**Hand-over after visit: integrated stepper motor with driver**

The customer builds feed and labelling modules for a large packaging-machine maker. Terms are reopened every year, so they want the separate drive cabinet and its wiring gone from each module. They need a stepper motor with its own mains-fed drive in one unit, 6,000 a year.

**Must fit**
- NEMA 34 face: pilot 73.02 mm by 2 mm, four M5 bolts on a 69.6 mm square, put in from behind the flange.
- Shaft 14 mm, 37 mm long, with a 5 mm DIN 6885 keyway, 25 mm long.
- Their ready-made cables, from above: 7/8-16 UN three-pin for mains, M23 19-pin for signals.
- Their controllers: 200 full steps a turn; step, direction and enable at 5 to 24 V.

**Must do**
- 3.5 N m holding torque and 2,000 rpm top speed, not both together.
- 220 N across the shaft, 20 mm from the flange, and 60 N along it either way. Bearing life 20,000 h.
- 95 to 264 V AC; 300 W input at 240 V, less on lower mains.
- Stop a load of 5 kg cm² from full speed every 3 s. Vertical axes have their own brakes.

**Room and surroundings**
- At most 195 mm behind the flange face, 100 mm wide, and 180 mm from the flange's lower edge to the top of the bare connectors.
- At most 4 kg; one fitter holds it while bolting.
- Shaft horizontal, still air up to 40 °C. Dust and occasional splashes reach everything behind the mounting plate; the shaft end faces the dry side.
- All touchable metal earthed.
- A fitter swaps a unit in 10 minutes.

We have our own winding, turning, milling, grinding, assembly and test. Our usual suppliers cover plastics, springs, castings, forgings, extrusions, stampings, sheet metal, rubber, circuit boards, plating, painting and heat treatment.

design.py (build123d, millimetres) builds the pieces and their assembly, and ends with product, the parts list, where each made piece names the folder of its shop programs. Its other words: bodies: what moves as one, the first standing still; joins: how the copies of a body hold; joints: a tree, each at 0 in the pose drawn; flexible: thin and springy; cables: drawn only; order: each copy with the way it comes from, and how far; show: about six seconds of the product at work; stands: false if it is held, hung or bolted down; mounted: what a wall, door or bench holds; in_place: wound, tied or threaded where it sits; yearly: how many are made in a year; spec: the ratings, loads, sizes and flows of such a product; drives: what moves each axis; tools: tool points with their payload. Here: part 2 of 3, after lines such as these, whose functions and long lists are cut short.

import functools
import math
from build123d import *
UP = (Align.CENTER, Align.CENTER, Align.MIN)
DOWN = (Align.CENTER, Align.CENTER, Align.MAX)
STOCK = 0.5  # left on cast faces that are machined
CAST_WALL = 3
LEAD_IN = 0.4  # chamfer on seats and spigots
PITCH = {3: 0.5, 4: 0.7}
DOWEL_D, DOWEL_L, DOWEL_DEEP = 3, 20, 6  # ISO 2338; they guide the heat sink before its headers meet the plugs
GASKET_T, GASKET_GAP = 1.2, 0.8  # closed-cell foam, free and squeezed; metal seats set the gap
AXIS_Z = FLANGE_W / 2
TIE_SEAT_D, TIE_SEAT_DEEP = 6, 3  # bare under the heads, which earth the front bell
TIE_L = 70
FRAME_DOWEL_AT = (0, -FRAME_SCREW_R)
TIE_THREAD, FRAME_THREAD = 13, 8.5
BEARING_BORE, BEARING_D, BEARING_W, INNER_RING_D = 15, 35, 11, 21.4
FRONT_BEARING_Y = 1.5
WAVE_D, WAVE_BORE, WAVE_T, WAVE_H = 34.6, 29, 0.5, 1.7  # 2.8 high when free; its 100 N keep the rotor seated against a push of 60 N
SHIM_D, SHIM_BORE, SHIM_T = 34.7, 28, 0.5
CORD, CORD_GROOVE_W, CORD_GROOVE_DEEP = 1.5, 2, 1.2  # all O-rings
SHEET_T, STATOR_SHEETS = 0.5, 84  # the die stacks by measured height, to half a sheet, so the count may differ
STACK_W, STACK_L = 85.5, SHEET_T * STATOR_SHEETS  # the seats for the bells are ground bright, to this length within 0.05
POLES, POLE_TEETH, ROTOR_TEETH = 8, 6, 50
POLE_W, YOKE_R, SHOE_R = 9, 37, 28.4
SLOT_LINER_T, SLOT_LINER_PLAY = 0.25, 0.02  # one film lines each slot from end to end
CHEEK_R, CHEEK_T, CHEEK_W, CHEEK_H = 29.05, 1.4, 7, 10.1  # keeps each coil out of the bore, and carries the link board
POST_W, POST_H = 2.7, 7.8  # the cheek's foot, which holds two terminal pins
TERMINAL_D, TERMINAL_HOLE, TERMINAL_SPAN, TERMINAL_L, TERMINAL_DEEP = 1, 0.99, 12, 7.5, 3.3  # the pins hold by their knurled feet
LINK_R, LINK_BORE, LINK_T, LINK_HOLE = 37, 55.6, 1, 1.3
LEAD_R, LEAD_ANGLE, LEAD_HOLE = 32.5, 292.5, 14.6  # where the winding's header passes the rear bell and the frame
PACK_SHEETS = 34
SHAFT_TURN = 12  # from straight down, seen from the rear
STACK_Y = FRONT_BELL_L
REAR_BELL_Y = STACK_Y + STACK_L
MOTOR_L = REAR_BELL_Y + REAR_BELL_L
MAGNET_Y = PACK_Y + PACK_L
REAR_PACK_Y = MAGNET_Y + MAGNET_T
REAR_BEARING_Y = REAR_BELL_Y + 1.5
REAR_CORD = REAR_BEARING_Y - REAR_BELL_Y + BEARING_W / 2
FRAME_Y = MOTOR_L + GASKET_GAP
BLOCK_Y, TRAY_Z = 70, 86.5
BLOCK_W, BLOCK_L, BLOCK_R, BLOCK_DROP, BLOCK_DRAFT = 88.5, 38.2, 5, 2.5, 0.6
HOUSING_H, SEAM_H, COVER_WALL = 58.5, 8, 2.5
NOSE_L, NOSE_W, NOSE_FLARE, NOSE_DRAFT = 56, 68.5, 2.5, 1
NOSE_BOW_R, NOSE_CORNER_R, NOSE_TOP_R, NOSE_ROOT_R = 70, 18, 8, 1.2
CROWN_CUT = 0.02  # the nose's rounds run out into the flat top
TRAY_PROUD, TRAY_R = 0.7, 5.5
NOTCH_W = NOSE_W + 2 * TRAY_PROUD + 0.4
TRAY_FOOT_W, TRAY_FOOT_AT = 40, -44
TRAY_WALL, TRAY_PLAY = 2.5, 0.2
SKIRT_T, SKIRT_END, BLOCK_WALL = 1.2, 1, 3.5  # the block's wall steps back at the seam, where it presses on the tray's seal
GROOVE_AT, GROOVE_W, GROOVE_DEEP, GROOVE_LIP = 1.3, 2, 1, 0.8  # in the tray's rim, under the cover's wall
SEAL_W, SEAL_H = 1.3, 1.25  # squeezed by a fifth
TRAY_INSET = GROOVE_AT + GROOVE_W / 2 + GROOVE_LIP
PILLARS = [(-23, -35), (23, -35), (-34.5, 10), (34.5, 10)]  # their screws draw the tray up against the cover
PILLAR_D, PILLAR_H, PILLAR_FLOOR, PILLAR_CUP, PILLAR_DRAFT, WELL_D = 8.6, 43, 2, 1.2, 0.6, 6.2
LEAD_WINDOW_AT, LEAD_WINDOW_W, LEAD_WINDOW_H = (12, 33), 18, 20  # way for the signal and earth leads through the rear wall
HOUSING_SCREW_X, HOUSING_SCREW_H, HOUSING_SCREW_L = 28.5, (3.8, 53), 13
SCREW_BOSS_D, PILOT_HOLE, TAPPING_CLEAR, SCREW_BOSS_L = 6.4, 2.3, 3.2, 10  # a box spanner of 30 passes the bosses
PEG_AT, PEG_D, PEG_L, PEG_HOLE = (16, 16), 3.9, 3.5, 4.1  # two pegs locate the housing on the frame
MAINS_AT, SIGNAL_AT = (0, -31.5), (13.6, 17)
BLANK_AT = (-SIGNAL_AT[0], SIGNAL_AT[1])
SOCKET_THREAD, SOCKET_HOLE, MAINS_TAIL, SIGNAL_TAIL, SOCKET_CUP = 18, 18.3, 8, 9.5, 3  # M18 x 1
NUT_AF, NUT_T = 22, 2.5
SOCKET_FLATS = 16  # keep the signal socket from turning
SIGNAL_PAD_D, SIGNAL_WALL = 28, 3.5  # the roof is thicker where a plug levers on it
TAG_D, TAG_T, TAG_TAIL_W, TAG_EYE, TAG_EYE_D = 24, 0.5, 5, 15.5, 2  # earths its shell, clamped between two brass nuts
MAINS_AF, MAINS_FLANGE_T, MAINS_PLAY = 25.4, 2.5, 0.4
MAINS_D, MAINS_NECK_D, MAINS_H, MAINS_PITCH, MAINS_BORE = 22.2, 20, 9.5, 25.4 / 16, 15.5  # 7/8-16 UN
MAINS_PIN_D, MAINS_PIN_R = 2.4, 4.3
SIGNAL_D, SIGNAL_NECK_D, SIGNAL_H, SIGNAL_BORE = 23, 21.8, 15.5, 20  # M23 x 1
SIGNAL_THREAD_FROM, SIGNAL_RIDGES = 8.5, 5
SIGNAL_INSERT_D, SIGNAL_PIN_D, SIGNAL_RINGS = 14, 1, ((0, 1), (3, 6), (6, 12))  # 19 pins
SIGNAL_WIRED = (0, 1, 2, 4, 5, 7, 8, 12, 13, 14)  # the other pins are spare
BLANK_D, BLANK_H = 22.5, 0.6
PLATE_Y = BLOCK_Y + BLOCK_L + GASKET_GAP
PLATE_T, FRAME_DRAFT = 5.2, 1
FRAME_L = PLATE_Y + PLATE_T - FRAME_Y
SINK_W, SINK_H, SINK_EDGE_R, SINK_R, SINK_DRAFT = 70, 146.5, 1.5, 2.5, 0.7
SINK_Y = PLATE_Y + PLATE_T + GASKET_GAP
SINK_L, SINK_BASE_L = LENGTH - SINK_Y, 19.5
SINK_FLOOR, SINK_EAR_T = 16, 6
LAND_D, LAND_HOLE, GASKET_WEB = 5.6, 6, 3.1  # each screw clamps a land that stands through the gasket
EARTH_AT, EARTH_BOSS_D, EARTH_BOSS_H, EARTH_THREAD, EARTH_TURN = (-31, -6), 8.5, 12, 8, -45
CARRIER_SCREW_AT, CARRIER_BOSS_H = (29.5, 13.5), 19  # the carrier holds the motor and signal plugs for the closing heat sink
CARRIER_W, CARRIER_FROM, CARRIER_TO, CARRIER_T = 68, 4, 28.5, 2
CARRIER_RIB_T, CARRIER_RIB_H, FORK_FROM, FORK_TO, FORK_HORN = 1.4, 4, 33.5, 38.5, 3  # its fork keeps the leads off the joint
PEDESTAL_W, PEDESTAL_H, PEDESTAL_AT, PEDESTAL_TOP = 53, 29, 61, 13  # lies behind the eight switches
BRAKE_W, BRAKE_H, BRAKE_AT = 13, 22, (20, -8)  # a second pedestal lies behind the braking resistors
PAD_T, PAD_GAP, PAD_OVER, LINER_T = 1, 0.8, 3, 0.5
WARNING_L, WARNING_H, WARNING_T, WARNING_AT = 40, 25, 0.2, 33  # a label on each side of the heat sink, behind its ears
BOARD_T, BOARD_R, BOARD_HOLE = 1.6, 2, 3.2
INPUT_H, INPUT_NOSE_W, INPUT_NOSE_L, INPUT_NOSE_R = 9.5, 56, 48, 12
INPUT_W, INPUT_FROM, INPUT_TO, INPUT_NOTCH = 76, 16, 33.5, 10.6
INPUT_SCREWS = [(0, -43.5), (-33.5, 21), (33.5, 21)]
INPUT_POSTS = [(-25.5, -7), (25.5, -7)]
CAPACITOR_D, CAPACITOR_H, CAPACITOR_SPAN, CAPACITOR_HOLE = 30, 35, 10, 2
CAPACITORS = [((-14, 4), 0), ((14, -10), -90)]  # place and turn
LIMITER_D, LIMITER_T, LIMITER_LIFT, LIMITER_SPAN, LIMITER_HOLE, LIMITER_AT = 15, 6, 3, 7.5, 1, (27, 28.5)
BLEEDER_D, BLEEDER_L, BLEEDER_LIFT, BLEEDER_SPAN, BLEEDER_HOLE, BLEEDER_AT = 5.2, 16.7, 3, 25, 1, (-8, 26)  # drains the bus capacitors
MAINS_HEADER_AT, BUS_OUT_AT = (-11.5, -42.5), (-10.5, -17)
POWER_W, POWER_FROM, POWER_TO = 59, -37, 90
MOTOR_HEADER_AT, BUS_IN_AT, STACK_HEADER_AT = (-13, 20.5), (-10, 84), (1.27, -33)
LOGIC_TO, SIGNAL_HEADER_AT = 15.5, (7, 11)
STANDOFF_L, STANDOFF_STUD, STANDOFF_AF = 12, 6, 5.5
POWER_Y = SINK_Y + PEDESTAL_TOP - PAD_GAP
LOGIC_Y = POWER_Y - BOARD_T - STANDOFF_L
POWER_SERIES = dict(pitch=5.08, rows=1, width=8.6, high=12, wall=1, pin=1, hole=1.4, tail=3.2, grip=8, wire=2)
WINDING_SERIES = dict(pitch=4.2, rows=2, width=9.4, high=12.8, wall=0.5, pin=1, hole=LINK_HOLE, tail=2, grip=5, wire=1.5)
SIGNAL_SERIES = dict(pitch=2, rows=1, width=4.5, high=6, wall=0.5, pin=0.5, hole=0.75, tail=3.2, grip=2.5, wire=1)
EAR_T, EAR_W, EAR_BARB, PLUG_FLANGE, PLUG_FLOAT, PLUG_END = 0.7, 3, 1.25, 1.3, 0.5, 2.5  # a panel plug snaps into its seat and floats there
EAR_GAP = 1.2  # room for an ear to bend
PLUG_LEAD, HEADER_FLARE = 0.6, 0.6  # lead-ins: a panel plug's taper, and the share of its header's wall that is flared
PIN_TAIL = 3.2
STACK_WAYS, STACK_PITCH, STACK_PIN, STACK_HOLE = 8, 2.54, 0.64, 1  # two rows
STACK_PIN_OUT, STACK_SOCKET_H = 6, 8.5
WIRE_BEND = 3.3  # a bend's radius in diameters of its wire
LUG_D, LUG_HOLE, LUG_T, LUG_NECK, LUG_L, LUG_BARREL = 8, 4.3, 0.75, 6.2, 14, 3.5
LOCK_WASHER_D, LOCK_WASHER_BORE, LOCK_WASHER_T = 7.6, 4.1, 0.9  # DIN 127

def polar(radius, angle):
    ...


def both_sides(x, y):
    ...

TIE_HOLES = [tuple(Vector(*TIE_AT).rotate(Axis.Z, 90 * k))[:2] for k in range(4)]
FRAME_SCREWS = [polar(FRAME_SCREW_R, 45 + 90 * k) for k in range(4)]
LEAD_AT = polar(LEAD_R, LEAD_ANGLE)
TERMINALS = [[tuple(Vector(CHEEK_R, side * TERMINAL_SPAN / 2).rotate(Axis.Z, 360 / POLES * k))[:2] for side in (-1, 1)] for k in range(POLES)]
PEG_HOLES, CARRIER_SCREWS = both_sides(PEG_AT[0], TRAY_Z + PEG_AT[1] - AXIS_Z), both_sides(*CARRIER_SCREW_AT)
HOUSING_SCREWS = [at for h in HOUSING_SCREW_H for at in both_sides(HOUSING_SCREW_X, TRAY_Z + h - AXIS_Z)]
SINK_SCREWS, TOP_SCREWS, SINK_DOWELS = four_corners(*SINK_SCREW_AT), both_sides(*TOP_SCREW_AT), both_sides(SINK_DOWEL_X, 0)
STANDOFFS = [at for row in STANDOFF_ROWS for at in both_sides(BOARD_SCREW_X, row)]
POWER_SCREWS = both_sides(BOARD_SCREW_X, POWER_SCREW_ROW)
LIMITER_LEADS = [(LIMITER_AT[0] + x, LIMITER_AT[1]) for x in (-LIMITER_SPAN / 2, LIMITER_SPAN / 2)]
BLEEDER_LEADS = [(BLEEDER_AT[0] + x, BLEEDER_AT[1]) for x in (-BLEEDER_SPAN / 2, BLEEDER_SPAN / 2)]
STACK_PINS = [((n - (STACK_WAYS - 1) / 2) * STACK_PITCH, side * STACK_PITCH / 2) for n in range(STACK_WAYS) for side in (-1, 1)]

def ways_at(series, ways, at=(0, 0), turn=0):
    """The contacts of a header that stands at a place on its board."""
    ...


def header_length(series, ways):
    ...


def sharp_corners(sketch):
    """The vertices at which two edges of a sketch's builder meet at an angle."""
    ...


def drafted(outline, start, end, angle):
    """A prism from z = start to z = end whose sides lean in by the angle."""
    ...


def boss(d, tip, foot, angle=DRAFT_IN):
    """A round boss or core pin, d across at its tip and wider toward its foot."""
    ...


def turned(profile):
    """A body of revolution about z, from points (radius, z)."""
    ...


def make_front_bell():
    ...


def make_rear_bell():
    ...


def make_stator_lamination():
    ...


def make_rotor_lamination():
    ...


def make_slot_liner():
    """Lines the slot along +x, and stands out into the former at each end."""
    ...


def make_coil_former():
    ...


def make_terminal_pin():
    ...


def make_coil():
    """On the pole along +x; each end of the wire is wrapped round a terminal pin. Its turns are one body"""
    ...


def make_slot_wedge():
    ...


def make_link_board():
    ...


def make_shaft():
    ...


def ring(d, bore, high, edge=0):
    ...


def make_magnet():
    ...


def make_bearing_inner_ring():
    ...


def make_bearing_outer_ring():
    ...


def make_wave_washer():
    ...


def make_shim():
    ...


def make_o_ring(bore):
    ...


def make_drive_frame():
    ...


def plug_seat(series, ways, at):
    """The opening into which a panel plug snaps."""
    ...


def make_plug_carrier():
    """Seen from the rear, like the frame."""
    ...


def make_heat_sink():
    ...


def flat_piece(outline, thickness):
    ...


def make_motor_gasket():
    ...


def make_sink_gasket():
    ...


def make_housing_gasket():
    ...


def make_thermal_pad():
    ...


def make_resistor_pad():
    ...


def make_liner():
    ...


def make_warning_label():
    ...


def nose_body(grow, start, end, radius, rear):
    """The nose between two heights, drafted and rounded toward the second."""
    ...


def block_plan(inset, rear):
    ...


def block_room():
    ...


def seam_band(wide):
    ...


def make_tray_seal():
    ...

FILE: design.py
def screw_boss(height, face, start, length):
    """A D-shaped boss along y, about a screw at that height, that stands on the wall at z = face."""
    r, way = SCREW_BOSS_D / 2, math.copysign(1, face - height)
    foot = r + abs(face - height) * math.tan(math.radians(3))
    with BuildPart() as lug:
        with BuildSketch(Plane.XZ.offset(-start)):
            with BuildLine():
                Polyline((-r, height), (-foot, face), (foot, face), (r, height))
                ThreePointArc((r, height), (0, height - way * r), (-r, height))
            make_face()
        extrude(amount=length, dir=(0, -1, 0))
        draft(lug.faces().sort_by(Axis.Y)[0], Plane((0, 0, face), z_dir=(0, 0, -way)), 2)
    return lug.part


def on_rear(x, height):
    """A place on the housing's rear face, with z toward the frame."""
    return Location((x, BLOCK_L, height), (-90, 0, 0))


def screw_lands(height):
    """A pair of lands, which set the gasket's gap."""
    return [on_rear(x, height) * boss(LAND_D - 0.4, GASKET_GAP, 0, 5) for x in (-HOUSING_SCREW_X, HOUSING_SCREW_X)]


def screw_holes(height):
    """A pair of cored holes for screws that enter along -y."""
    return [on_rear(x, height) * boss(PILOT_HOLE, 1.5 - SCREW_BOSS_L, GASKET_GAP, 0.5) for x in (-HOUSING_SCREW_X, HOUSING_SCREW_X)]


def cover_windows():
    """Two openings in the rear wall: the way for the leads, and the seat of the bus plug."""
    with BuildSketch() as leads:
        with Locations(LEAD_WINDOW_AT):
            RectangleRounded(LEAD_WINDOW_W, LEAD_WINDOW_H, SINK_R)
    seat = plug_seat(POWER_SERIES, 3, (BUS_IN_AT[0], BUS_IN_AT[1] + AXIS_Z - TRAY_Z))
    return [Plane.XZ.offset(-BLOCK_L) * drafted(outline, 0, BLOCK_WALL + 1, BLOCK_DRAFT) for outline in (leads.sketch, seat)]


def cover_room():
    with BuildPart() as room:
        add(nose_body(-COVER_WALL, SEAM_H, HOUSING_H - COVER_WALL, NOSE_TOP_R - COVER_WALL, 2 * COVER_WALL))
        add(block_room())
    return room.part


def blended_nose():
    """The nose above the seam, with the blend in which it meets the block's front."""
    front = Plane((0, 0, SEAM_H), x_dir=(1, 0, 0), z_dir=(0, -1, math.tan(math.radians(BLOCK_DRAFT))))
    with BuildPart() as nose:
        add(nose_body(0, SEAM_H, HOUSING_H + CROWN_CUT, NOSE_TOP_R, 2 * COVER_WALL))
        with Locations(front):
            Box(BLOCK_W - 2 * BLOCK_R - 2, 2 * HOUSING_H, COVER_WALL, align=DOWN)
        split(bisect_by=Plane.XY.offset(SEAM_H))
        on_front = nose.edges().filter_by(lambda e: all(abs(front.to_local_coords(e @ t).Z) < 1e-4 for t in (0, 0.5, 1)))
        fillet(on_front.filter_by(lambda e: abs(e.center().X) < NOSE_W / 2 + 1 and SEAM_H + 1 < e.center().Z < HOUSING_H + 1), NOSE_ROOT_R)
        split(bisect_by=Plane.XY.offset(HOUSING_H), keep=Keep.BOTTOM)
    return nose.part


def flatted(d):
    """The signal socket's thread or its hole, with two flats."""
    with BuildSketch() as outline:
        Circle(d / 2)
        Rectangle(d - SOCKET_THREAD + SOCKET_FLATS, 2 * d, mode=Mode.INTERSECT)
    return outline.sketch


def make_cover():
    seat = HOUSING_H - MAINS_FLANGE_T
    with BuildSketch() as recess:
        RegularPolygon((MAINS_AF + MAINS_PLAY) / 2, 6, major_radius=False)
    with BuildSketch() as under:
        RegularPolygon(MAINS_AF / 2 + COVER_WALL, 6, major_radius=False)
        fillet(under.vertices(), COVER_WALL)
    with BuildSketch() as notch:
        Rectangle(NOTCH_W + 2 * TRAY_PLAY, 4 * COVER_WALL)
    with BuildPart() as cover:
        add(drafted(block_plan(0, BLOCK_L + 2), SEAM_H, HOUSING_H, BLOCK_DRAFT))
        add(drafted(block_plan(0, BLOCK_L + 2), SEAM_H, -BLOCK_DROP, BLOCK_DRAFT))
        fillet(cover.edges().filter_by(Axis.Y).filter_by(lambda e: abs(e.center().Z - SEAM_H) > 1), BLOCK_R)
        split(bisect_by=Plane.XZ.offset(-BLOCK_L))
        add(blended_nose())
        add(drafted(notch.sketch, SEAM_H, -BLOCK_DROP, -BLOCK_DRAFT), mode=Mode.SUBTRACT)  # the tray passes the block's front
        add(drafted(block_plan(SKIRT_T, BLOCK_L + 2), SEAM_H, -BLOCK_DROP, -BLOCK_DRAFT), mode=Mode.SUBTRACT)  # a skirt hides the tray
        with Locations((0, SKIRT_T, SKIRT_END)):
            Box(BLOCK_W, BLOCK_L, SEAM_H, align=(Align.CENTER, Align.MIN, Align.MAX), mode=Mode.SUBTRACT)
        add([cover_room(), *cover_windows()], mode=Mode.SUBTRACT)
        with Locations(MAINS_AT):
            add(drafted(under.sketch, seat, seat - COVER_WALL, 10))
            add(drafted(recess.sketch, HOUSING_H, seat, NOSE_DRAFT), mode=Mode.SUBTRACT)
        with Locations(*[(x, y, HOUSING_H) for x, y in (MAINS_AT, BLANK_AT)]):
            Cylinder(SOCKET_HOLE / 2, 3 * COVER_WALL, align=DOWN, mode=Mode.SUBTRACT)
        with Locations((*SIGNAL_AT, HOUSING_H)):
            add(boss(SIGNAL_PAD_D, -SIGNAL_WALL, -COVER_WALL, 30))
        extrude(Pos(*SIGNAL_AT, HOUSING_H) * flatted(SOCKET_HOLE), amount=-SIGNAL_WALL, mode=Mode.SUBTRACT)
        with Locations(*both_sides(HOUSING_SCREW_X, 0)):
            add(screw_boss(HOUSING_SCREW_H[1], HOUSING_H - COVER_WALL / 2, BLOCK_L - 1, SCREW_BOSS_L - 1))
        add(screw_lands(HOUSING_SCREW_H[1]))
        add(screw_holes(HOUSING_SCREW_H[1]), mode=Mode.SUBTRACT)
        with Locations(*[on_rear(*at) for at in both_sides(*PEG_AT)]):
            add(turned([(0, 0), (PEG_D / 2, 0), (PEG_D / 2 - 0.03, PEG_L - LEAD_IN), (PEG_D / 2 - LEAD_IN, PEG_L), (0, PEG_L)]))
        with Locations(*PILLARS):
            add(boss(SCREW_BOSS_D - 0.6, PILLAR_H, HOUSING_H - COVER_WALL / 2, NOSE_DRAFT))
            add(boss(PILOT_HOLE, HOUSING_H - COVER_WALL, PILLAR_H, 0.5), mode=Mode.SUBTRACT)
    return cover.part


def tray_room():
    inset = TRAY_INSET + BLOCK_WALL - COVER_WALL
    with BuildPart() as room:
        add(nose_body(-TRAY_INSET, SEAM_H, TRAY_WALL, TRAY_R - TRAY_WALL, 2 * inset))
        add(drafted(block_plan(inset, BLOCK_L - inset), SEAM_H, TRAY_WALL, NOSE_DRAFT))
    return room.part


def tray_groove():
    return Pos(0, 0, SEAM_H - GROOVE_DEEP) * flat_piece(seam_band(GROOVE_W), GROOVE_DEEP)


def screw_wells(grow=0):
    """The hollows of the pillars, up which the screws go from below."""
    return [Pos(*at) * boss(WELL_D + grow, PILLAR_H - PILLAR_FLOOR, 0, PILLAR_DRAFT) for at in PILLARS]


def board_pilots():
    return [Pos(*at) * boss(PILOT_HOLE, TRAY_WALL / 2, INPUT_H, 0.5) for at in INPUT_SCREWS]


def make_tray():
    with BuildSketch() as filler:
        Rectangle(NOTCH_W, 2 * COVER_WALL, align=(Align.CENTER, Align.MIN))
    with BuildPart() as tray:
        add(nose_body(TRAY_PROUD, SEAM_H, 0, TRAY_R, 2 * COVER_WALL))
        add(drafted(block_plan(SKIRT_T + TRAY_PLAY, BLOCK_L + 1), SEAM_H, 0, NOSE_DRAFT))
        add(drafted(filler.sketch, SEAM_H, 0, NOSE_DRAFT))  # closes the cover's notch
        with BuildSketch():  # foot under the nose, which lies on the stack
            with Locations((0, TRAY_FOOT_AT)):
                SlotOverall(TRAY_FOOT_W, TRAY_WALL)
        extrude(amount=AXIS_Z + STACK_W / 2 - TRAY_Z)
        add([tray_room(), tray_groove()], mode=Mode.SUBTRACT)
        split(bisect_by=Plane.XZ.offset(-BLOCK_L))
        with Locations(*both_sides(HOUSING_SCREW_X, 0)):
            add(screw_boss(HOUSING_SCREW_H[0], TRAY_WALL / 2, BLOCK_L - BLOCK_WALL, SCREW_BOSS_L - BLOCK_WALL))
        add(screw_lands(HOUSING_SCREW_H[0]))
        with Locations(*PILLARS):  # each has a cup, which centres the cover's boss
            add(boss(PILLAR_D, PILLAR_H + PILLAR_CUP, TRAY_WALL / 2, PILLAR_DRAFT))
            add(boss(SCREW_BOSS_D - 0.6 + TRAY_PLAY, PILLAR_H, PILLAR_H + PILLAR_CUP, 15), mode=Mode.SUBTRACT)
            Hole(TAPPING_CLEAR / 2)
        add([*screw_wells(), *screw_holes(HOUSING_SCREW_H[0])], mode=Mode.SUBTRACT)
        with Locations(*INPUT_SCREWS):
            add(boss(SCREW_BOSS_D - 0.6, INPUT_H, TRAY_WALL / 2, NOSE_DRAFT))
        add(board_pilots(), mode=Mode.SUBTRACT)
        with Locations(*INPUT_POSTS):
            add(boss(TRAY_WALL, INPUT_H, TRAY_WALL / 2, NOSE_DRAFT))
    return tray.part


def ridges(root, crest, start, pitch, count):
    """The profile of a coupling thread."""
    return [(r, start + (k + f) * pitch) for k in range(count) for r, f in ((root, 0.05), (crest, 0.44), (crest, 0.56), (root, 0.95))]


def cord_groove():
    return turned([(SOCKET_THREAD / 2, 0), (SOCKET_THREAD / 2 + CORD_GROOVE_W, 0), (SOCKET_THREAD / 2 + CORD_GROOVE_W, CORD_GROOVE_DEEP), (SOCKET_THREAD / 2, CORD_GROOVE_DEEP)])


MAINS_PINS = [polar(MAINS_PIN_R, 90 + 120 * k) for k in range(3)]  # earth, neutral, live
SIGNAL_PINS = [polar(r, 360 / count * k) for r, count in SIGNAL_RINGS for k in range(count)]


def make_mains_socket():
    top, neck, flat = MAINS_FLANGE_T + MAINS_H, MAINS_NECK_D / 2, MAINS_AF / 2
    with BuildPart() as socket:
        with BuildSketch():
            RegularPolygon(flat, 6, major_radius=False)
        extrude(amount=MAINS_FLANGE_T)
        add(turned([(0, 0), (flat + MAINS_FLANGE_T, 0), (flat - 0.1, MAINS_FLANGE_T), (0, MAINS_FLANGE_T)]), mode=Mode.INTERSECT)
        add(turned([(0, MAINS_FLANGE_T), (neck + LEAD_IN, MAINS_FLANGE_T), (neck, MAINS_FLANGE_T + LEAD_IN), *ridges(neck, MAINS_D / 2, top - 4 * MAINS_PITCH, MAINS_PITCH, 4), (neck, top), (0, top)]))
        Cylinder(SOCKET_THREAD / 2, MAINS_TAIL, align=DOWN)
        add(cord_groove(), mode=Mode.SUBTRACT)
        with BuildSketch(Plane.XY.offset(top)):
            Circle(MAINS_BORE / 2)
            with Locations((0, -MAINS_BORE / 2)):
                Circle(1.2, mode=Mode.SUBTRACT)  # key
        extrude(amount=-MAINS_H, mode=Mode.SUBTRACT)
        with Locations(*MAINS_PINS):
            Hole(MAINS_PIN_D / 2)
    return socket.part


def make_mains_pins():
    with BuildPart() as pins:
        for at, short in zip(MAINS_PINS, (0.8, 2.5, 2.5)):  # the earth pin mates first
            with Locations((*at, -MAINS_TAIL - SOCKET_CUP)):
                Cylinder(MAINS_PIN_D / 2, MAINS_TAIL + SOCKET_CUP + MAINS_FLANGE_T + MAINS_H - short, align=UP)
        fillet(pins.edges().filter_by(GeomType.CIRCLE).filter_by(lambda e: e.center().Z > 0), 1)
    return pins.part


def make_signal_socket():
    crest, neck, end = SIGNAL_D / 2, SIGNAL_NECK_D / 2, SIGNAL_THREAD_FROM + SIGNAL_RIDGES
    with BuildPart() as socket:
        add(turned([(0, 0), (crest + 0.2, 0), (crest + 0.2, 1), (neck, 1.8), (neck, 2.6), (crest - 0.1, 2.9), (crest - 0.1, 3.4), (neck, 3.7),
                    *ridges(neck, crest, SIGNAL_THREAD_FROM, 1, SIGNAL_RIDGES), (neck, end + 1.7), (neck - 0.3, SIGNAL_H), (0, SIGNAL_H)]))
        extrude(flatted(SOCKET_THREAD), amount=-SIGNAL_TAIL)
        add(cord_groove(), mode=Mode.SUBTRACT)
        with Locations((0, 0, CAST_WALL)):
            Cylinder(SIGNAL_BORE / 2, SIGNAL_H, align=UP, mode=Mode.SUBTRACT)
        Hole(SIGNAL_INSERT_D / 2)
    return socket.part


def make_signal_insert():
    with BuildPart() as insert:
        with Locations((0, 0, -SIGNAL_TAIL)):
            Cylinder(SIGNAL_INSERT_D / 2, SIGNAL_TAIL + CAST_WALL + 1, align=UP)
        with Locations(*SIGNAL_PINS):
            Hole(SIGNAL_PIN_D / 2)
    return insert.part


def make_signal_pins():
    with BuildPart() as pins:
        with Locations(*[(x, y, -SIGNAL_TAIL - SOCKET_CUP) for x, y in SIGNAL_PINS]):
            Cylinder(SIGNAL_PIN_D / 2, SIGNAL_TAIL + SOCKET_CUP + SIGNAL_H - 5, align=UP)
    return pins.part


def make_socket_nut():
    with BuildPart() as nut:
        with BuildSketch():
            RegularPolygon(NUT_AF / 2, 6, major_radius=False)
            Circle(SOCKET_THREAD / 2, mode=Mode.SUBTRACT)
        extrude(amount=NUT_T)
    return nut.part


def make_earth_tag():
    with BuildPart() as tag:
        with BuildSketch():
            Circle(TAG_D / 2)
            with Locations((0, -TAG_EYE / 2)):
                SlotCenterToCenter(TAG_EYE, TAG_TAIL_W, rotation=90)
            Circle(SOCKET_HOLE / 2, mode=Mode.SUBTRACT)
            with Locations((0, -TAG_EYE)):
                Circle(TAG_EYE_D / 2, mode=Mode.SUBTRACT)
        extrude(amount=TAG_T)
    return tag.part


def make_blanking_plug():
    shank = SOCKET_HOLE / 2 - 0.05
    with BuildPart() as plug:
        add(turned([(0, BLANK_H), (BLANK_D / 2 - 1, BLANK_H), (BLANK_D / 2, 0.2), (BLANK_D / 2, 0), (shank, 0), (shank, -COVER_WALL), (shank + 0.4, -COVER_WALL - 0.2),
                    (shank - 0.5, -7), (shank - 1.2, -7), (shank - 1.2, -0.8), (0, -0.8)]))
        with Locations((0, 0, -1)):
            with PolarLocations(shank, 6):
                Box(4, 1.8, 7, align=DOWN, mode=Mode.SUBTRACT)  # slots between the fingers
    return plug.part


# ---------------------------------------------------------------- boards and what stands on them


def input_board_outline():
    with BuildSketch() as outline:
        with Locations((0, INPUT_TO)):
            Rectangle(INPUT_NOSE_W, INPUT_TO + INPUT_NOSE_L, align=(Align.CENTER, Align.MAX))
            Rectangle(INPUT_W, INPUT_TO - INPUT_FROM, align=(Align.CENTER, Align.MAX))
        fillet(outline.vertices().filter_by(lambda v: v.Y > 0), BOARD_R)
        fillet(outline.vertices().group_by(Axis.Y)[0], INPUT_NOSE_R)
        with Locations(*[(x + math.copysign(INPUT_NOTCH / 2, x), y) for x, y in PILLARS[:2]]):
            SlotCenterToCenter(INPUT_NOTCH, INPUT_NOTCH, mode=Mode.SUBTRACT)
        fillet(sharp_corners(outline), BOARD_R / 2)
    return outline.sketch


def upright_board_outline(top):
    with BuildSketch() as outline:
        with Locations((0, POWER_FROM)):
            RectangleRounded(POWER_W, top - POWER_FROM, BOARD_R, align=(Align.CENTER, Align.MIN))
    return outline.sketch


def bare_board(outline, *holes):
    """A board with its holes, each kind as (diameter, places)."""
    with BuildPart() as board:
        with BuildSketch():
            add(outline)
            for d, places in holes:
                with Locations(*places):
                    Circle(d / 2, mode=Mode.SUBTRACT)
        extrude(amount=BOARD_T)
    return board.part


def make_input_board():
    return bare_board(input_board_outline(), (BOARD_HOLE, INPUT_SCREWS), (LIMITER_HOLE, LIMITER_LEADS), (BLEEDER_HOLE, BLEEDER_LEADS),
                      (CAPACITOR_HOLE, [tuple(Vector(*at) + polar(side * CAPACITOR_SPAN / 2, turn))[:2] for at, turn in CAPACITORS for side in (-1, 1)]),
                      (POWER_SERIES["hole"], ways_at(POWER_SERIES, 2, MAINS_HEADER_AT) + ways_at(POWER_SERIES, 3, BUS_OUT_AT)))


def make_power_board():
    return bare_board(upright_board_outline(POWER_TO), (BOARD_HOLE, STANDOFFS + POWER_SCREWS),
                      (POWER_SERIES["hole"], ways_at(POWER_SERIES, 4, MOTOR_HEADER_AT) + ways_at(POWER_SERIES, 3, BUS_IN_AT)),
                      (STACK_HOLE, [(STACK_HEADER_AT[0] + x, STACK_HEADER_AT[1] + y) for x, y in STACK_PINS]))


def make_logic_board():
    return bare_board(upright_board_outline(LOGIC_TO), (BOARD_HOLE, STANDOFFS),
                      (SIGNAL_SERIES["hole"], ways_at(SIGNAL_SERIES, 10, SIGNAL_HEADER_AT)),
                      (STACK_HOLE, [(STACK_HEADER_AT[0] + x, STACK_HEADER_AT[1] + y) for x, y in STACK_PINS]))


def make_bus_capacitor():
    with BuildPart() as can:
        Cylinder(CAPACITOR_D / 2, CAPACITOR_H, align=UP)
        fillet(can.edges().filter_by(GeomType.CIRCLE), 1)
        with Locations(*both_sides(CAPACITOR_SPAN / 2, 0)):
            Cylinder(CAPACITOR_HOLE / 2 - 0.1, PIN_TAIL, align=DOWN)
    return can.part


def make_inrush_limiter():
    middle = LIMITER_LIFT + LIMITER_D / 2
    with BuildPart() as disc:
        with Locations((0, 0, middle)):
            Cylinder(LIMITER_D / 2, LIMITER_T, rotation=(90, 0, 0))
        fillet(disc.edges().filter_by(GeomType.CIRCLE), LIMITER_T / 3)
        with Locations(*[(x, 0, -PIN_TAIL) for x in (-LIMITER_SPAN / 2, LIMITER_SPAN / 2)]):
            Cylinder(LIMITER_HOLE / 2 - 0.05, PIN_TAIL + middle, align=UP)
    return disc.part


def make_bleed_resistor():
    middle = BLEEDER_LIFT + BLEEDER_D / 2
    with BuildPart() as resistor:
        with Locations((0, 0, middle)):
            Cylinder(BLEEDER_D / 2, BLEEDER_L, rotation=(0, 90, 0))
        fillet(resistor.edges().filter_by(GeomType.CIRCLE), BLEEDER_D / 4)
        with Locations((0, 0, middle)):
            Cylinder(BLEEDER_HOLE / 2 - 0.1, BLEEDER_SPAN, rotation=(0, 90, 0))
        with Locations(*[(x, 0, -PIN_TAIL) for x in (-BLEEDER_SPAN / 2, BLEEDER_SPAN / 2)]):
            Cylinder(BLEEDER_HOLE / 2 - 0.05, PIN_TAIL + middle + BLEEDER_HOLE / 2, align=UP)
    return resistor.part


def plug_nose(series, ways):
    """The section by which a plug enters its header; a rib off the middle keys it."""
    with BuildSketch() as nose:
        Rectangle(ways / series["rows"] * series["pitch"], series["width"] - 2 * series["wall"])
        with Locations((series["pitch"] / 2, series["width"] / 2 - series["wall"])):
            Rectangle(series["pitch"] / 3, series["wall"])
    return nose.sketch


def make_header(series, ways):
    floor = series["high"] / 4
    with BuildPart() as header:
        Box(header_length(series, ways), series["width"], series["high"], align=UP)
        extrude(Pos(0, 0, floor) * plug_nose(series, ways), amount=series["high"], mode=Mode.SUBTRACT)
        with Locations(*[(x, y, -series["tail"]) for x, y in ways_at(series, ways)]):
            Cylinder(series["pin"] / 2 + 0.05, series["tail"] + 3 * floor, align=UP)
    return header.part


def make_plug(series, ways):
    floor, top = series["high"] / 4, series["high"] + series["grip"]
    with BuildPart() as plug:
        extrude(Pos(0, 0, floor) * plug_nose(series, ways), amount=series["high"] - floor)
        chamfer(plug.faces().sort_by(Axis.Z)[0].edges(), 0.2)
        with Locations((0, 0, series["high"])):
            Box(header_length(series, ways), series["width"], series["grip"], align=UP)
        with Locations(*[(x, y, floor) for x, y in ways_at(series, ways)]):
            Cylinder(series["pin"] / 2 + 0.05, 2.2 * floor, align=UP, mode=Mode.SUBTRACT)
        with Locations(*[(x, y, top) for x, y in ways_at(series, ways)]):
            Cylinder(0.6 * series["wire"], series["wire"], align=DOWN, mode=Mode.SUBTRACT)
    return plug.part


def panel_series(series, seat, panel):
    """A plug whose grip reaches through a panel; seat is the panel's distance from the header's board."""
    return {**series, "seat": seat, "behind": seat + panel + PLUG_FLOAT / 2, "grip": seat + panel + PLUG_END - series["high"]}


def nose_taper(series, ways, grow, start, end):
    """A taper of 45 degrees, which starts so much wider all round than a plug's nose."""
    with BuildSketch() as outline:
        Rectangle(header_length(series, ways) + 2 * (grow - series["wall"]), series["width"] + 2 * (grow - series["wall"]))
    return drafted(outline.sketch, start, end, 45)


def make_flared_header(series, ways):
    """The header for a blind-mate plug."""
    flare = HEADER_FLARE * series["wall"]
    with BuildPart() as header:
        add(make_header(series, ways))
        add(nose_taper(series, ways, flare, series["high"], series["high"] - flare), mode=Mode.SUBTRACT)
    return header.part


def make_panel_plug(series, ways):
    """A blind-mate plug: its tapered nose finds the header, its flanges take the push, and two ears snap behind the panel."""
    end, top = header_length(series, ways) / 2, series["high"] + series["grip"]
    root, side = max(series["high"], series["seat"] - 6 * EAR_T), end + EAR_GAP + EAR_T
    tip, taper = series["high"] / 4, PLUG_LEAD + series["wall"]
    with BuildPart() as lead_in:
        with Locations((0, 0, tip)):
            Box(2 * side, series["width"] + 2 * PLUG_FLANGE, taper, align=UP)
        add(nose_taper(series, ways, series["wall"], tip + taper, tip), mode=Mode.SUBTRACT)
    with BuildPart() as plug:
        add(make_plug(series, ways))
        add(lead_in.part, mode=Mode.SUBTRACT)
        with BuildSketch(Plane.XY.offset(series["seat"])):
            Rectangle(2 * end, series["width"] + 2 * PLUG_FLANGE)
        extrude(amount=-PLUG_FLANGE)
        with BuildSketch(Plane.XZ):
            Polygon((end, root), (side, root), (side, series["behind"]), (side + EAR_BARB, series["behind"]), (side - 0.2, top), (end + EAR_GAP, top),
                    (end + EAR_GAP, root + EAR_T), (end, root + EAR_T), align=None)
            mirror(about=Plane.YZ)
        extrude(amount=EAR_W / 2, both=True)
    return plug.part


def make_stack_header():
    with BuildPart() as header:
        Box(STACK_WAYS * STACK_PITCH, 2 * STACK_PITCH, STACK_PITCH, align=UP)
        with Locations(*[(x, y, -PIN_TAIL) for x, y in STACK_PINS]):
            Box(STACK_PIN, STACK_PIN, PIN_TAIL + STACK_PITCH + STACK_PIN_OUT, align=UP)
    return header.part


def make_stack_socket():
    with BuildPart() as socket:
        Box(STACK_WAYS * STACK_PITCH, 2 * STACK_PITCH, STACK_SOCKET_H, align=DOWN)
        with Locations(*STACK_PINS):
            Box(STACK_PIN, STACK_PIN, PIN_TAIL, align=UP)
        with Locations(*[(x, y, -STACK_SOCKET_H) for x, y in STACK_PINS]):
            Box(STACK_PIN + 0.06, STACK_PIN + 0.06, STACK_PIN_OUT, align=UP, mode=Mode.SUBTRACT)
    return socket.part


def make_standoff():
    undercut = 1.5 * PITCH[3]
    with BuildPart() as standoff:
        Cylinder(0.59 * STANDOFF_AF, STANDOFF_L, align=UP)
        chamfer(standoff.edges().filter_by(GeomType.CIRCLE), 0.08 * STANDOFF_AF)
        with BuildSketch():
            RegularPolygon(STANDOFF_AF / 2, 6, major_radius=False, rotation=30)
        extrude(amount=STANDOFF_L, mode=Mode.INTERSECT)
        with Locations((0, 0, STANDOFF_L)):
            Cylinder(3 / 2, STANDOFF_STUD, align=DOWN, mode=Mode.SUBTRACT)
        Cylinder(3 / 2 - 0.65 * PITCH[3], undercut, align=DOWN)
        with Locations((0, 0, -undercut)):
            Cylinder(3 / 2, STANDOFF_STUD - undercut, align=DOWN)
        chamfer(standoff.edges().group_by(Axis.Z)[0], 0.6 * PITCH[3])
    return standoff.part


def make_earth_lug():
    with BuildPart() as lug:
        with BuildSketch():
            Circle(LUG_D / 2)
            Rectangle(LUG_BARREL - 0.6, LUG_NECK + 1, align=(Align.CENTER, Align.MIN))
            Circle(LUG_HOLE / 2, mode=Mode.SUBTRACT)
        extrude(amount=LUG_T)
        with BuildSketch(Plane.XZ.offset(-LUG_L)):
            with Locations((0, LUG_BARREL / 2 + 0.1)):
                Circle(LUG_BARREL / 2)
                Circle(POWER_SERIES["wire"] / 2 + 0.05, mode=Mode.SUBTRACT)
        extrude(amount=LUG_L - LUG_NECK)
    return lug.part


def make_lock_washer():
    with BuildPart() as washer:
        add(ring(LOCK_WASHER_D, LOCK_WASHER_BORE, LOCK_WASHER_T))
        with Locations(Location((LOCK_WASHER_D / 2, 0, LOCK_WASHER_T / 2), (30, 0, 0))):
            Box(LOCK_WASHER_D / 2, 0.3, 4 * LOCK_WASHER_T, mode=Mode.SUBTRACT)
    return washer.part


def make_dowel():
    with BuildPart() as dowel:
        Cylinder(DOWEL_D / 2, DOWEL_L, align=UP)
        chamfer(dowel.edges().filter_by(GeomType.CIRCLE), 0.3)
    return dowel.part


def make_pan_screw(d, length, head_d, head_h, point=0):
    """ISO 7045, or with a point a tapping screw."""
    tip = [(0.1 * d, -length), (d / 2, point - length)] if point else [(0.38 * d, -length), (d / 2, 0.12 * d - length)]
    with BuildPart() as screw:
        Cylinder(head_d / 2, head_h, align=UP)
        fillet(screw.edges().sort_by(Axis.Z)[-1], 0.55 * head_h)
        add(turned([(0, -length), *tip, (d / 2, 0), (0, 0)]))
        with BuildSketch(Plane.XZ):
            Polygon((-0.1 * d, 0.3 * head_h), (0.1 * d, 0.3 * head_h), (0.3 * head_d, head_h), (-0.3 * head_d, head_h), align=None)
        arm = extrude(amount=0.12 * d, both=True, mode=Mode.SUBTRACT)
        add(arm, rotation=(0, 0, 90), mode=Mode.SUBTRACT)  # cross recess
    return screw.part


def make_cap_screw(d, length, head_d, key):
    """ISO 4762."""
    with BuildPart() as screw:
        add(turned([(0, -length), (0.38 * d, -length), (d / 2, 0.12 * d - length), (d / 2, 0), (head_d / 2, 0), (head_d / 2, 0.9 * d), (0.45 * head_d, d), (0, d)]))
        with BuildSketch(Plane.XY.offset(d)):
            RegularPolygon(key / 2, 6, major_radius=False)
        extrude(amount=-0.55 * d, mode=Mode.SUBTRACT)
    return screw.part

# ---------------------------------------------------------------- places


def rearward(y, at=(0, 0), turn=0):
    """On the axis at y, with z toward the rear; x and y as seen from the rear."""
    return Location(Plane((0, y, AXIS_Z), x_dir=(-1, 0, 0), z_dir=(0, 1, 0))) * Pos(*at) * Rot(0, 0, turn)


def forward(y, at=(0, 0), turn=0):
    """On the axis at y, with z toward the shaft's tip; x and y as seen from the front."""
    return Location(Plane((0, y, AXIS_Z), x_dir=(1, 0, 0), z_dir=(0, -1, 0))) * Pos(*at) * Rot(0, 0, turn)


def in_housing(height=0, at=(0, 0), turn=0):
    return Pos(0, BLOCK_Y, TRAY_Z + height) * Pos(*at) * Rot(0, 0, turn)


FLIP = Rot(180, 0, 0)
INPUT_TOP, POWER_TOP, LOGIC_TOP = INPUT_H + BOARD_T, POWER_Y - BOARD_T, LOGIC_Y - BOARD_T
MAINS_SEAT = HOUSING_H - MAINS_FLANGE_T
MAINS_PLUG = in_housing(INPUT_TOP, MAINS_HEADER_AT)
BUS_PLUGS = [in_housing(INPUT_TOP, BUS_OUT_AT), forward(POWER_TOP, BUS_IN_AT)]
MOTOR_PLUG = forward(POWER_TOP, MOTOR_HEADER_AT)
SIGNAL_PLUG = forward(LOGIC_TOP, SIGNAL_HEADER_AT)
WINDING_PLUG = rearward(REAR_BELL_Y + CHEEK_H + LINK_T, LEAD_AT, LEAD_ANGLE)
CARRIER_Y = FRAME_Y + CARRIER_BOSS_H
BUS_PANEL = panel_series(POWER_SERIES, POWER_TOP - BLOCK_Y - BLOCK_L, BLOCK_WALL + 0.4)
MOTOR_PANEL = panel_series(POWER_SERIES, POWER_TOP - CARRIER_Y - CARRIER_T, CARRIER_T)
SIGNAL_PANEL = panel_series(SIGNAL_SERIES, LOGIC_TOP - CARRIER_Y - CARRIER_T, CARRIER_T)
EARTH_LUG = rearward(FRAME_Y + EARTH_BOSS_H, EARTH_AT, EARTH_TURN)
EARTH_TAG = in_housing(HOUSING_H - SIGNAL_WALL - NUT_T - TAG_T, SIGNAL_AT)
SQUEEZE = (GASKET_T - GASKET_GAP) / 2
WARNING_X = SINK_W / 2 - (WARNING_AT + STOCK) * math.tan(math.radians(SINK_DRAFT))  # the labels lie on the drafted sides
WARNINGS = [rearward(SINK_Y + WARNING_AT, (side * WARNING_X, 0)) * Rot(0, side * (90 - SINK_DRAFT), 0) for side in (-1, 1)]

if __name__ == "__main__":
    stator_sheet, rotor_sheet, former, coil, wedge = make_stator_lamination(), make_rotor_lamination(), make_coil_former(), make_coil(), make_slot_wedge()
    inner_ring, outer_ring, shim, dowel, standoff = make_bearing_inner_ring(), make_bearing_outer_ring(), make_shim(), make_dowel(), make_standoff()
    socket_ring, socket_nut, capacitor, warning_label = make_o_ring(SOCKET_THREAD), make_socket_nut(), make_bus_capacitor(), make_warning_label()
    bus_header, slot_liner, terminal_pin = make_flared_header(POWER_SERIES, 3), make_slot_liner(), make_terminal_pin()
    tie_screw, board_screw = make_pan_screw(3, TIE_L, 5.6, 2.4), make_pan_screw(3, 6, 5.6, 2.4)
    housing_screw, tray_screw = make_pan_screw(2.9, HOUSING_SCREW_L, 5.5, 2.4, 2.3), make_pan_screw(2.9, 9.5, 5.5, 2.4, 2.3)
    frame_screw, sink_screw, top_screw = make_cap_screw(4, 10, 7, 3), make_cap_screw(3, 12, 5.5, 2.5), make_cap_screw(3, 25, 5.5, 2.5)
    bearings_y = (FRONT_BEARING_Y, REAR_BEARING_Y)
    shims_y = REAR_BEARING_Y + BEARING_W
    sockets = ((MAINS_SEAT, MAINS_AT), (HOUSING_H, SIGNAL_AT))
    assembly = Compound(children=[
        rearward(0) * make_front_bell(),  # Front bell-1
        rearward(REAR_BELL_Y) * make_rear_bell(),  # Rear bell-1
        *[rearward(STACK_Y + k * SHEET_T) * stator_sheet for k in range(STATOR_SHEETS)],  # Stator lamination
        *[rearward(STACK_Y + STACK_L / 2, turn=360 / POLES * (k + 0.5)) * slot_liner for k in range(POLES)],  # Slot liner
        *[place * former for place in (forward(STACK_Y), rearward(REAR_BELL_Y))],  # Coil former
        *[rearward(REAR_BELL_Y + POST_H - TERMINAL_DEEP, at) * terminal_pin for pair in TERMINALS for at in pair],  # Terminal pin
        *[rearward(STACK_Y + STACK_L / 2, turn=360 / POLES * k) * coil for k in range(POLES)],  # Coil
        *[rearward(STACK_Y + STACK_L / 2, turn=360 / POLES * (k + 0.5)) * Pos(SHOE_R + SLOT_LINER_PLAY + SLOT_LINER_T, 0) * Rot(0, 90, 0) * wedge for k in range(POLES)],  # Slot wedge
        rearward(REAR_BELL_Y + CHEEK_H) * make_link_board(),  # Link board-1
        WINDING_PLUG * make_header(WINDING_SERIES, 4),  # Winding header-1
        WINDING_PLUG * make_plug(WINDING_SERIES, 4),  # Winding plug-1
        rearward(0, turn=SHAFT_TURN) * make_shaft(),  # Shaft-1
        *[pack * Pos(0, 0, k * SHEET_T) * rotor_sheet for pack in (forward(MAGNET_Y), rearward(REAR_PACK_Y)) for k in range(PACK_SHEETS)],  # Rotor lamination
        rearward(MAGNET_Y) * make_magnet(),  # Magnet-1
        *[rearward(y) * inner_ring for y in bearings_y],  # Bearing inner ring
        *[rearward(y) * outer_ring for y in bearings_y],  # Bearing outer ring
        *[rearward(y) * shim for y in (shims_y, shims_y + SHIM_T + WAVE_H)],  # Shim
        rearward(shims_y + SHIM_T) * make_wave_washer(),  # Wave washer-1
        rearward(REAR_BELL_Y + REAR_CORD) * make_o_ring(BEARING_D),  # Bearing O-ring-1
        *[rearward(TIE_SEAT_DEEP, at) * FLIP * tie_screw for at in TIE_HOLES],  # Tie screw
        rearward(MOTOR_L - SQUEEZE) * make_motor_gasket(),  # Motor gasket-1
        rearward(FRAME_Y) * make_drive_frame(),  # Drive frame-1
        *[rearward(y - DOWEL_DEEP, at) * dowel for y, at in ((FRAME_Y, FRAME_DOWEL_AT), *[(FRAME_Y + FRAME_L, at) for at in SINK_DOWELS])],  # Dowel
        *[rearward(FRAME_Y + CAST_WALL, at) * frame_screw for at in FRAME_SCREWS],  # Frame screw
        EARTH_LUG * make_earth_lug(),  # Earth lug-1
        EARTH_LUG * Pos(0, 0, LUG_T) * make_lock_washer(),  # Lock washer-1
        EARTH_LUG * Pos(0, 0, LUG_T + LOCK_WASHER_T) * make_pan_screw(4, 8, 8, 3.1),  # Earth screw-1
        in_housing() * make_cover(),  # Cover-1
        in_housing() * make_tray(),  # Tray-1
        in_housing(SEAM_H - (SEAL_H + GROOVE_DEEP) / 2) * make_tray_seal(),  # Tray seal-1
        forward(PLATE_Y + SQUEEZE, (0, TRAY_Z - AXIS_Z)) * make_housing_gasket(),  # Housing gasket-1
        in_housing(MAINS_SEAT, MAINS_AT) * make_mains_socket(),  # Mains socket-1
        in_housing(MAINS_SEAT, MAINS_AT) * make_mains_pins(),  # Mains pins-1
        in_housing(HOUSING_H, SIGNAL_AT) * make_signal_socket(),  # Signal socket-1
        in_housing(HOUSING_H, SIGNAL_AT) * make_signal_insert(),  # Signal insert-1
        in_housing(HOUSING_H, SIGNAL_AT) * make_signal_pins(),  # Signal pins-1
        *[in_housing(seat + CORD_GROOVE_DEEP / 2, at) * socket_ring for seat, at in sockets],  # Socket O-ring
        EARTH_TAG * make_earth_tag(),  # Earth tag-1
        *[place * Pos(0, 0, -NUT_T) * socket_nut for place in (in_housing(MAINS_SEAT - COVER_WALL, MAINS_AT), in_housing(HOUSING_H - SIGNAL_WALL, SIGNAL_AT), EARTH_TAG)],  # Socket nut
        in_housing(HOUSING_H, BLANK_AT) * make_blanking_plug(),  # Blanking plug-1
        in_housing(INPUT_H) * make_input_board(),  # Input board-1
        *[in_housing(INPUT_TOP, at, turn) * capacitor for at, turn in CAPACITORS],  # Bus capacitor
        in_housing(INPUT_TOP, LIMITER_AT) * make_inrush_limiter(),  # Inrush limiter-1
        in_housing(INPUT_TOP, BLEEDER_AT) * make_bleed_resistor(),  # Bleed resistor-1
        *[in_housing(INPUT_TOP, at) * tray_screw for at in INPUT_SCREWS],  # Tray screw
        MAINS_PLUG * make_header(POWER_SERIES, 2),  # Mains header-1
        MAINS_PLUG * make_plug(POWER_SERIES, 2),  # Mains plug-1
        *[place * bus_header for place in BUS_PLUGS],  # Bus header
        BUS_PLUGS[0] * make_plug(POWER_SERIES, 3),  # Bus plug-1
        BUS_PLUGS[1] * make_panel_plug(BUS_PANEL, 3),  # Bus panel plug-1
        *[rearward(FRAME_Y + FRAME_L, at) * housing_screw for at in HOUSING_SCREWS],  # Housing screw
        *[in_housing(PILLAR_H - PILLAR_FLOOR, at) * FLIP * housing_screw for at in PILLARS],  # Housing screw
        rearward(CARRIER_Y) * make_plug_carrier(),  # Plug carrier-1
        rearward(FRAME_Y + FRAME_L - SQUEEZE) * make_sink_gasket(),  # Sink gasket-1
        rearward(SINK_Y) * make_heat_sink(),  # Heat sink-1
        *[place * warning_label for place in WARNINGS],  # Warning label
        rearward(SINK_Y + SINK_FLOOR - LINER_T) * make_liner(),  # Liner-1
        rearward(POWER_Y - (PAD_T - PAD_GAP) / 2, (0, PEDESTAL_AT)) * make_thermal_pad(),  # Thermal pad-1
        rearward(POWER_Y - (PAD_T - PAD_GAP) / 2, BRAKE_AT) * make_resistor_pad(),  # Resistor pad-1
        forward(POWER_Y) * make_power_board(),  # Power board-1
        MOTOR_PLUG * make_flared_header(POWER_SERIES, 4),  # Motor header-1
        MOTOR_PLUG * make_panel_plug(MOTOR_PANEL, 4),  # Motor plug-1
        forward(POWER_TOP, STACK_HEADER_AT) * make_stack_header(),  # Pin header-1
        *[forward(POWER_TOP, at) * standoff for at in STANDOFFS],  # Standoff
        forward(LOGIC_Y) * make_logic_board(),  # Logic board-1
        forward(LOGIC_Y, STACK_HEADER_AT) * make_stack_socket(),  # Pin socket-1
        SIGNAL_PLUG * make_flared_header(SIGNAL_SERIES, 10),  # Signal header-1
        SIGNAL_PLUG * make_panel_plug(SIGNAL_PANEL, 10),  # Signal plug-1
        *[forward(y, at) * board_screw for y, places in ((POWER_TOP, POWER_SCREWS), (LOGIC_TOP, STANDOFFS)) for at in places],  # Board screw
        *[rearward(CARRIER_Y + CARRIER_T, at) * board_screw for at in CARRIER_SCREWS],  # Board screw
        *[rearward(SINK_Y + SINK_EAR_T, at) * sink_screw for at in SINK_SCREWS],  # Sink screw
        *[rearward(SINK_Y + SINK_BASE_L, at) * top_screw for at in TOP_SCREWS],  # Top screw
    ])


def copies(name, count, first=1):
    return [f"{name}-{k}" for k in range(first, first + count)]


def put(names, way, travel):
    return {"put": [names] if isinstance(names, str) else names, "from": way, "travel": travel}


def bought(name, finish, material, grams, **more):
    return {"bought": name, "finish": finish, "material": material, "grams": grams, **more}


def thread(male, d, pitch, start, end):
    return {"male": male, "d": d, "pitch": pitch, "from": [0, 0, start], "to": [0, 0, end]}


def point(place, *at):
    """A point of a placed piece, in the product's frame."""
    return (place * Pos(*at)).position


def wire(d, colour, *corners):
    """A lead in straight runs, with a bend at each corner."""
    corners = [Vector(at) for at in corners]
    runs = [(b - a).normalized() for a, b in zip(corners, corners[1:])]
    way = [(corners[0], runs[0])]
    for corner, before, after in zip(corners[1:], runs, runs[1:]):
        reach = WIRE_BEND * d * math.tan(math.radians(before.get_angle(after) / 2))
        way += [(corner - before * reach, before), (corner + after * reach, after)]
    way.append((corners[-1], runs[-1]))
    return {"d": d, "finish": f"{colour} plastic", "through": [["frame", [round(v, 3) for v in at], [round(v, 3) for v in along]] for at, along in way]}


def entries(place, series, ways):
    """Where the wires enter a plug."""
    return [point(place, x, y, series["high"] + series["grip"] - series["wire"]) for x, y in ways_at(series, ways)]


def pin_ends(seat, at, tail, pins):
    """The solder cups under a panel plug."""
    return [point(in_housing(seat, at), x, y, -tail - SOCKET_CUP) for x, y in pins]


def over_the_sill(x):
    """The corners by which a lead leaves the housing's window, runs down behind the frame's plate, and comes forward into the carrier's fork."""
    high, behind, low = TRAY_Z + LEAD_WINDOW_AT[1] - 2, PLATE_Y + PLATE_T + 3, AXIS_Z + FORK_FROM + 1.5
    return [(x, PLATE_Y - 2 * BLOCK_WALL, high), (x, behind, high), (x, behind, low)]


def mains_leads():
    """Live and neutral, in a loop that lets the tray come down."""
    d, bend = POWER_SERIES["wire"], 2 * WIRE_BEND * POWER_SERIES["wire"]
    _, neutral, live = pin_ends(MAINS_SEAT, MAINS_AT, MAINS_TAIL, MAINS_PINS)
    (live_end, neutral_end), z, x = entries(MAINS_PLUG, POWER_SERIES, 2), live.Z - bend / 2, live.X + bend
    return [wire(d, "brown", live, (live.X, live.Y, z), (x, live.Y, z), (x, live.Y - bend - d, z), (live_end.X, live_end.Y, z + 2 * d), live_end),
            wire(d, "blue", neutral, (neutral.X, neutral.Y, z - d), (x - 2 * d, neutral.Y + 3 * d, z - d), (x - 2 * d, neutral_end.Y - d, z - d), (neutral_end.X, neutral_end.Y, z - d), neutral_end)]


def earth_leads():
    """From the mains socket's long pin over the capacitors to the stud in the frame, and to the signal socket's shell."""
    d, cup = POWER_SERIES["wire"], pin_ends(MAINS_SEAT, MAINS_AT, MAINS_TAIL, MAINS_PINS)[0] + (0, 0, SOCKET_CUP / 2)
    clear, over, x = cup + (0, 3.5 * d, 0), TRAY_Z + INPUT_TOP + CAPACITOR_H + d, LEAD_WINDOW_AT[0] - LEAD_WINDOW_W / 2 + d
    eye, front = point(EARTH_TAG, 0, -TAG_EYE, 0), FRAME_Y + 3 * CAST_WALL
    lug, lead_in = (point(EARTH_LUG, 0, y, LUG_BARREL / 2 + 0.1) for y in (LUG_NECK + 1, LUG_L + 3 * d))
    return [wire(d, "green", cup, clear, (d, clear.Y + 3 * d, over), (eye.X - 3 * d, eye.Y - 3 * d, over), eye),
            wire(d, "green", cup, clear, (0, clear.Y + 3 * d, over), (1.5 * d, eye.Y, over), (1.5 * d, eye.Y + 8 * d, over - 4 * d), *over_the_sill(x),
                 (x, front, over_the_sill(x)[-1][2]), (lead_in.X - 3 * d, front, lead_in.Z + 3 * d), lead_in, lug)]


def bus_leads():
    """Earth for the filter, plus and minus: over the rear capacitor, long enough to let the tray come down."""
    d = POWER_SERIES["wire"]
    over, past = TRAY_Z + INPUT_TOP + CAPACITOR_H + d, BLOCK_Y + CAPACITORS[0][0][1] + CAPACITOR_D / 2 + d
    return [wire(d, colour, a, (a.X, a.Y, over), (a.X, past, over), (b.X, b.Y - 2.5 * d, b.Z), b)
            for colour, a, b in zip(("green", "red", "black"), entries(BUS_PLUGS[0], POWER_SERIES, 3), entries(BUS_PLUGS[1], BUS_PANEL, 3))]


def motor_leads():
    """A harness with a plug at each end: phase B, black and red, to the drive's ways 1 and 3, and phase A, green and blue, to 2 and 4. Blue crosses behind red."""
    d = WINDING_SERIES["wire"]
    b_end, a_end, a_start, b_start = entries(WINDING_PLUG, WINDING_SERIES, 4)
    leads = (("black", b_start, 5), ("green", a_start, 5), ("red", b_end, 4.5), ("blue", a_end, 6.5))
    return [wire(d, colour, a, (a.X, a.Y + out * d, a.Z), (b.X, b.Y - 5 * d, b.Z), b) for (colour, a, out), b in zip(leads, entries(MOTOR_PLUG, MOTOR_PANEL, 4))]


def signal_leads():
    d = SIGNAL_SERIES["wire"]
    pins = sorted(pin_ends(HOUSING_H, SIGNAL_AT, SIGNAL_TAIL, [SIGNAL_PINS[k] for k in SIGNAL_WIRED]), key=lambda at: at.X)
    sills = [over_the_sill(LEAD_WINDOW_AT[0] + 1.3 * d * (k - 3.5)) for k in range(len(pins))]
    return [wire(d, "grey", pin, pin - (0, 0, 1.5 * WIRE_BEND * d), *sill, (sill[-1][0], end.Y - 5 * d, sill[-1][2]), end - (0, 5 * d, 0), end)
            for pin, sill, end in zip(pins, sills, entries(SIGNAL_PLUG, SIGNAL_PANEL, 10))]


FRONT, REAR, ABOVE, BELOW = [0, -1, 0], [0, 1, 0], [0, 0, 1], [0, 0, -1]
STATOR_PACK, ROTOR_PACKS = copies("Stator lamination", STATOR_SHEETS), [copies("Rotor lamination", PACK_SHEETS, 1 + k * PACK_SHEETS) for k in range(2)]
TERMINAL_PINS = copies("Terminal pin", 2 * POLES)
MAINS_SOCKET = "mains panel plug 7/8-16 UN, 3 pins, 250 V 8 A, front mount M18 x 1"
SIGNAL_SOCKET = "signal panel plug M23 x 1, 19 pins, 60 V 3 A, front mount M18 x 1 with two flats"

product = {
    "name": "NEMA 34 stepper motor with mains-fed microstepping drive",
    "yearly": 6000,
    "pieces": {
        "Front bell": {"folder": "front_bell", "material": "aluminium A380", "finish": "black paint"},  # the flange face is turned bright after painting
        "Rear bell": {"folder": "rear_bell", "material": "aluminium A380", "finish": "black paint"},
        "Stator lamination": {"folder": "stator_lamination", "material": "electrical steel M400-50A", "finish": "black paint"},  # only the stack's outside is painted
        "Rotor lamination": {"folder": "rotor_lamination", "material": "electrical steel M400-50A", "finish": "steel"},
        "Coil former": {"folder": "coil_former", "material": "PA6-GF30 V0", "finish": "#e8e2d0 plastic"},
        "Slot liner": {"folder": "slot_liner", "material": "PET", "finish": "white plastic", "flexible": True},
        "Slot wedge": {"folder": "slot_wedge", "material": "PET", "finish": "white plastic"},
        "Shaft": {"folder": "shaft", "material": "stainless steel 303", "finish": "stainless steel"},
        "Link board": {"folder": "link_board", "material": "FR4", "finish": "green plastic"},
        "Drive frame": {"folder": "drive_frame", "material": "aluminium A380", "finish": "aluminium"},
        "Heat sink": {"folder": "heat_sink", "material": "aluminium A380", "finish": "aluminium"},
        "Cover": {"folder": "cover", "material": "PBT-GF30 V0", "finish": "black plastic"},
        "Tray": {"folder": "tray", "material": "PBT-GF30 V0", "finish": "black plastic"},
        "Motor gasket": {"folder": "motor_gasket", "material": "foam", "finish": "black foam"},
        "Sink gasket": {"folder": "sink_gasket", "material": "foam", "finish": "grey foam"},
        "Housing gasket": {"folder": "housing_gasket", "material": "foam", "finish": "black foam"},
        "Tray seal": {"folder": "tray_seal", "material": "silicone", "finish": "black rubber"},
        "Plug carrier": {"folder": "plug_carrier", "material": "PBT-GF30 V0", "finish": "black plastic"},
        "Thermal pad": {"folder": "thermal_pad", "material": "silicone", "finish": "#d98c9a plastic"},  # soft and ceramic-filled, 2 W/m K
        "Resistor pad": {"folder": "resistor_pad", "material": "silicone", "finish": "#d98c9a plastic"},
        "Liner": {"folder": "liner", "material": "PET", "finish": "white plastic"},
        "Input board": {"folder": "input_board", "material": "FR4", "finish": "green plastic"},
        "Power board": {"folder": "power_board", "material": "FR4", "finish": "green plastic"},
        "Logic board": {"folder": "logic_board", "material": "FR4", "finish": "green plastic"},
        "Coil": bought("enamelled copper wire 0.5 mm, grade 2, class 180, wound as a coil of 100 turns, 1.2 ohm, 1.5 A", "copper", "copper", 24),
        "Terminal pin": bought("coil terminal pin 1 x 7.5 with a knurled foot, tinned brass", "tin", "brass, tinned", 0.05),
        "Magnet": bought("ring magnet 48 x 18.2 x 3, neodymium N38SH, oriented along, supplied unmagnetised", "nickel", "neodymium", 35),
        "Bearing inner ring": {"bought": "BEARING 6202"},
        "Bearing outer ring": {"bought": "BEARING 6202"},  # with balls, grease and both shields
        "Shim": bought("shim ring 28 x 34.7 x 0.5, steel", "steel", "steel strip, cold rolled", 1.3),
        "Wave washer": bought("wave spring washer for bearing 6202, 34.6 x 29 x 0.5, 2.8 high when free, 100 N at 1.7", "bright steel", "spring steel", 1.1, flexible=True),
        "Bearing O-ring": {"bought": "ORING 35x1.5"},
        "Socket O-ring": {"bought": "ORING 18x1.5"},
        "Tie screw": bought("motor through bolt M3 x 70, pan head, cross recess, grade 8.8", "zinc steel", "zinc steel", 4.3, threads=[thread(True, 3, PITCH[3], -TIE_L + 1.5 * TIE_THREAD, -TIE_L)]),
        "Frame screw": {"bought": "ISO4762 M4x10"},
        "Sink screw": {"bought": "ISO4762 M3x12"},
        "Top screw": {"bought": "ISO4762 M3x25"},
        "Board screw": {"bought": "ISO7045 M3x6"},
        "Earth screw": {"bought": "ISO7045 M4x8"},
        "Housing screw": bought("sealing tapping screw 2.9 x 13, pan head with a captive O-ring, cross recess", "zinc steel", "zinc steel", 0.9, threads=[thread(True, 2.9, -1.3, 0, -HOUSING_SCREW_L)]),
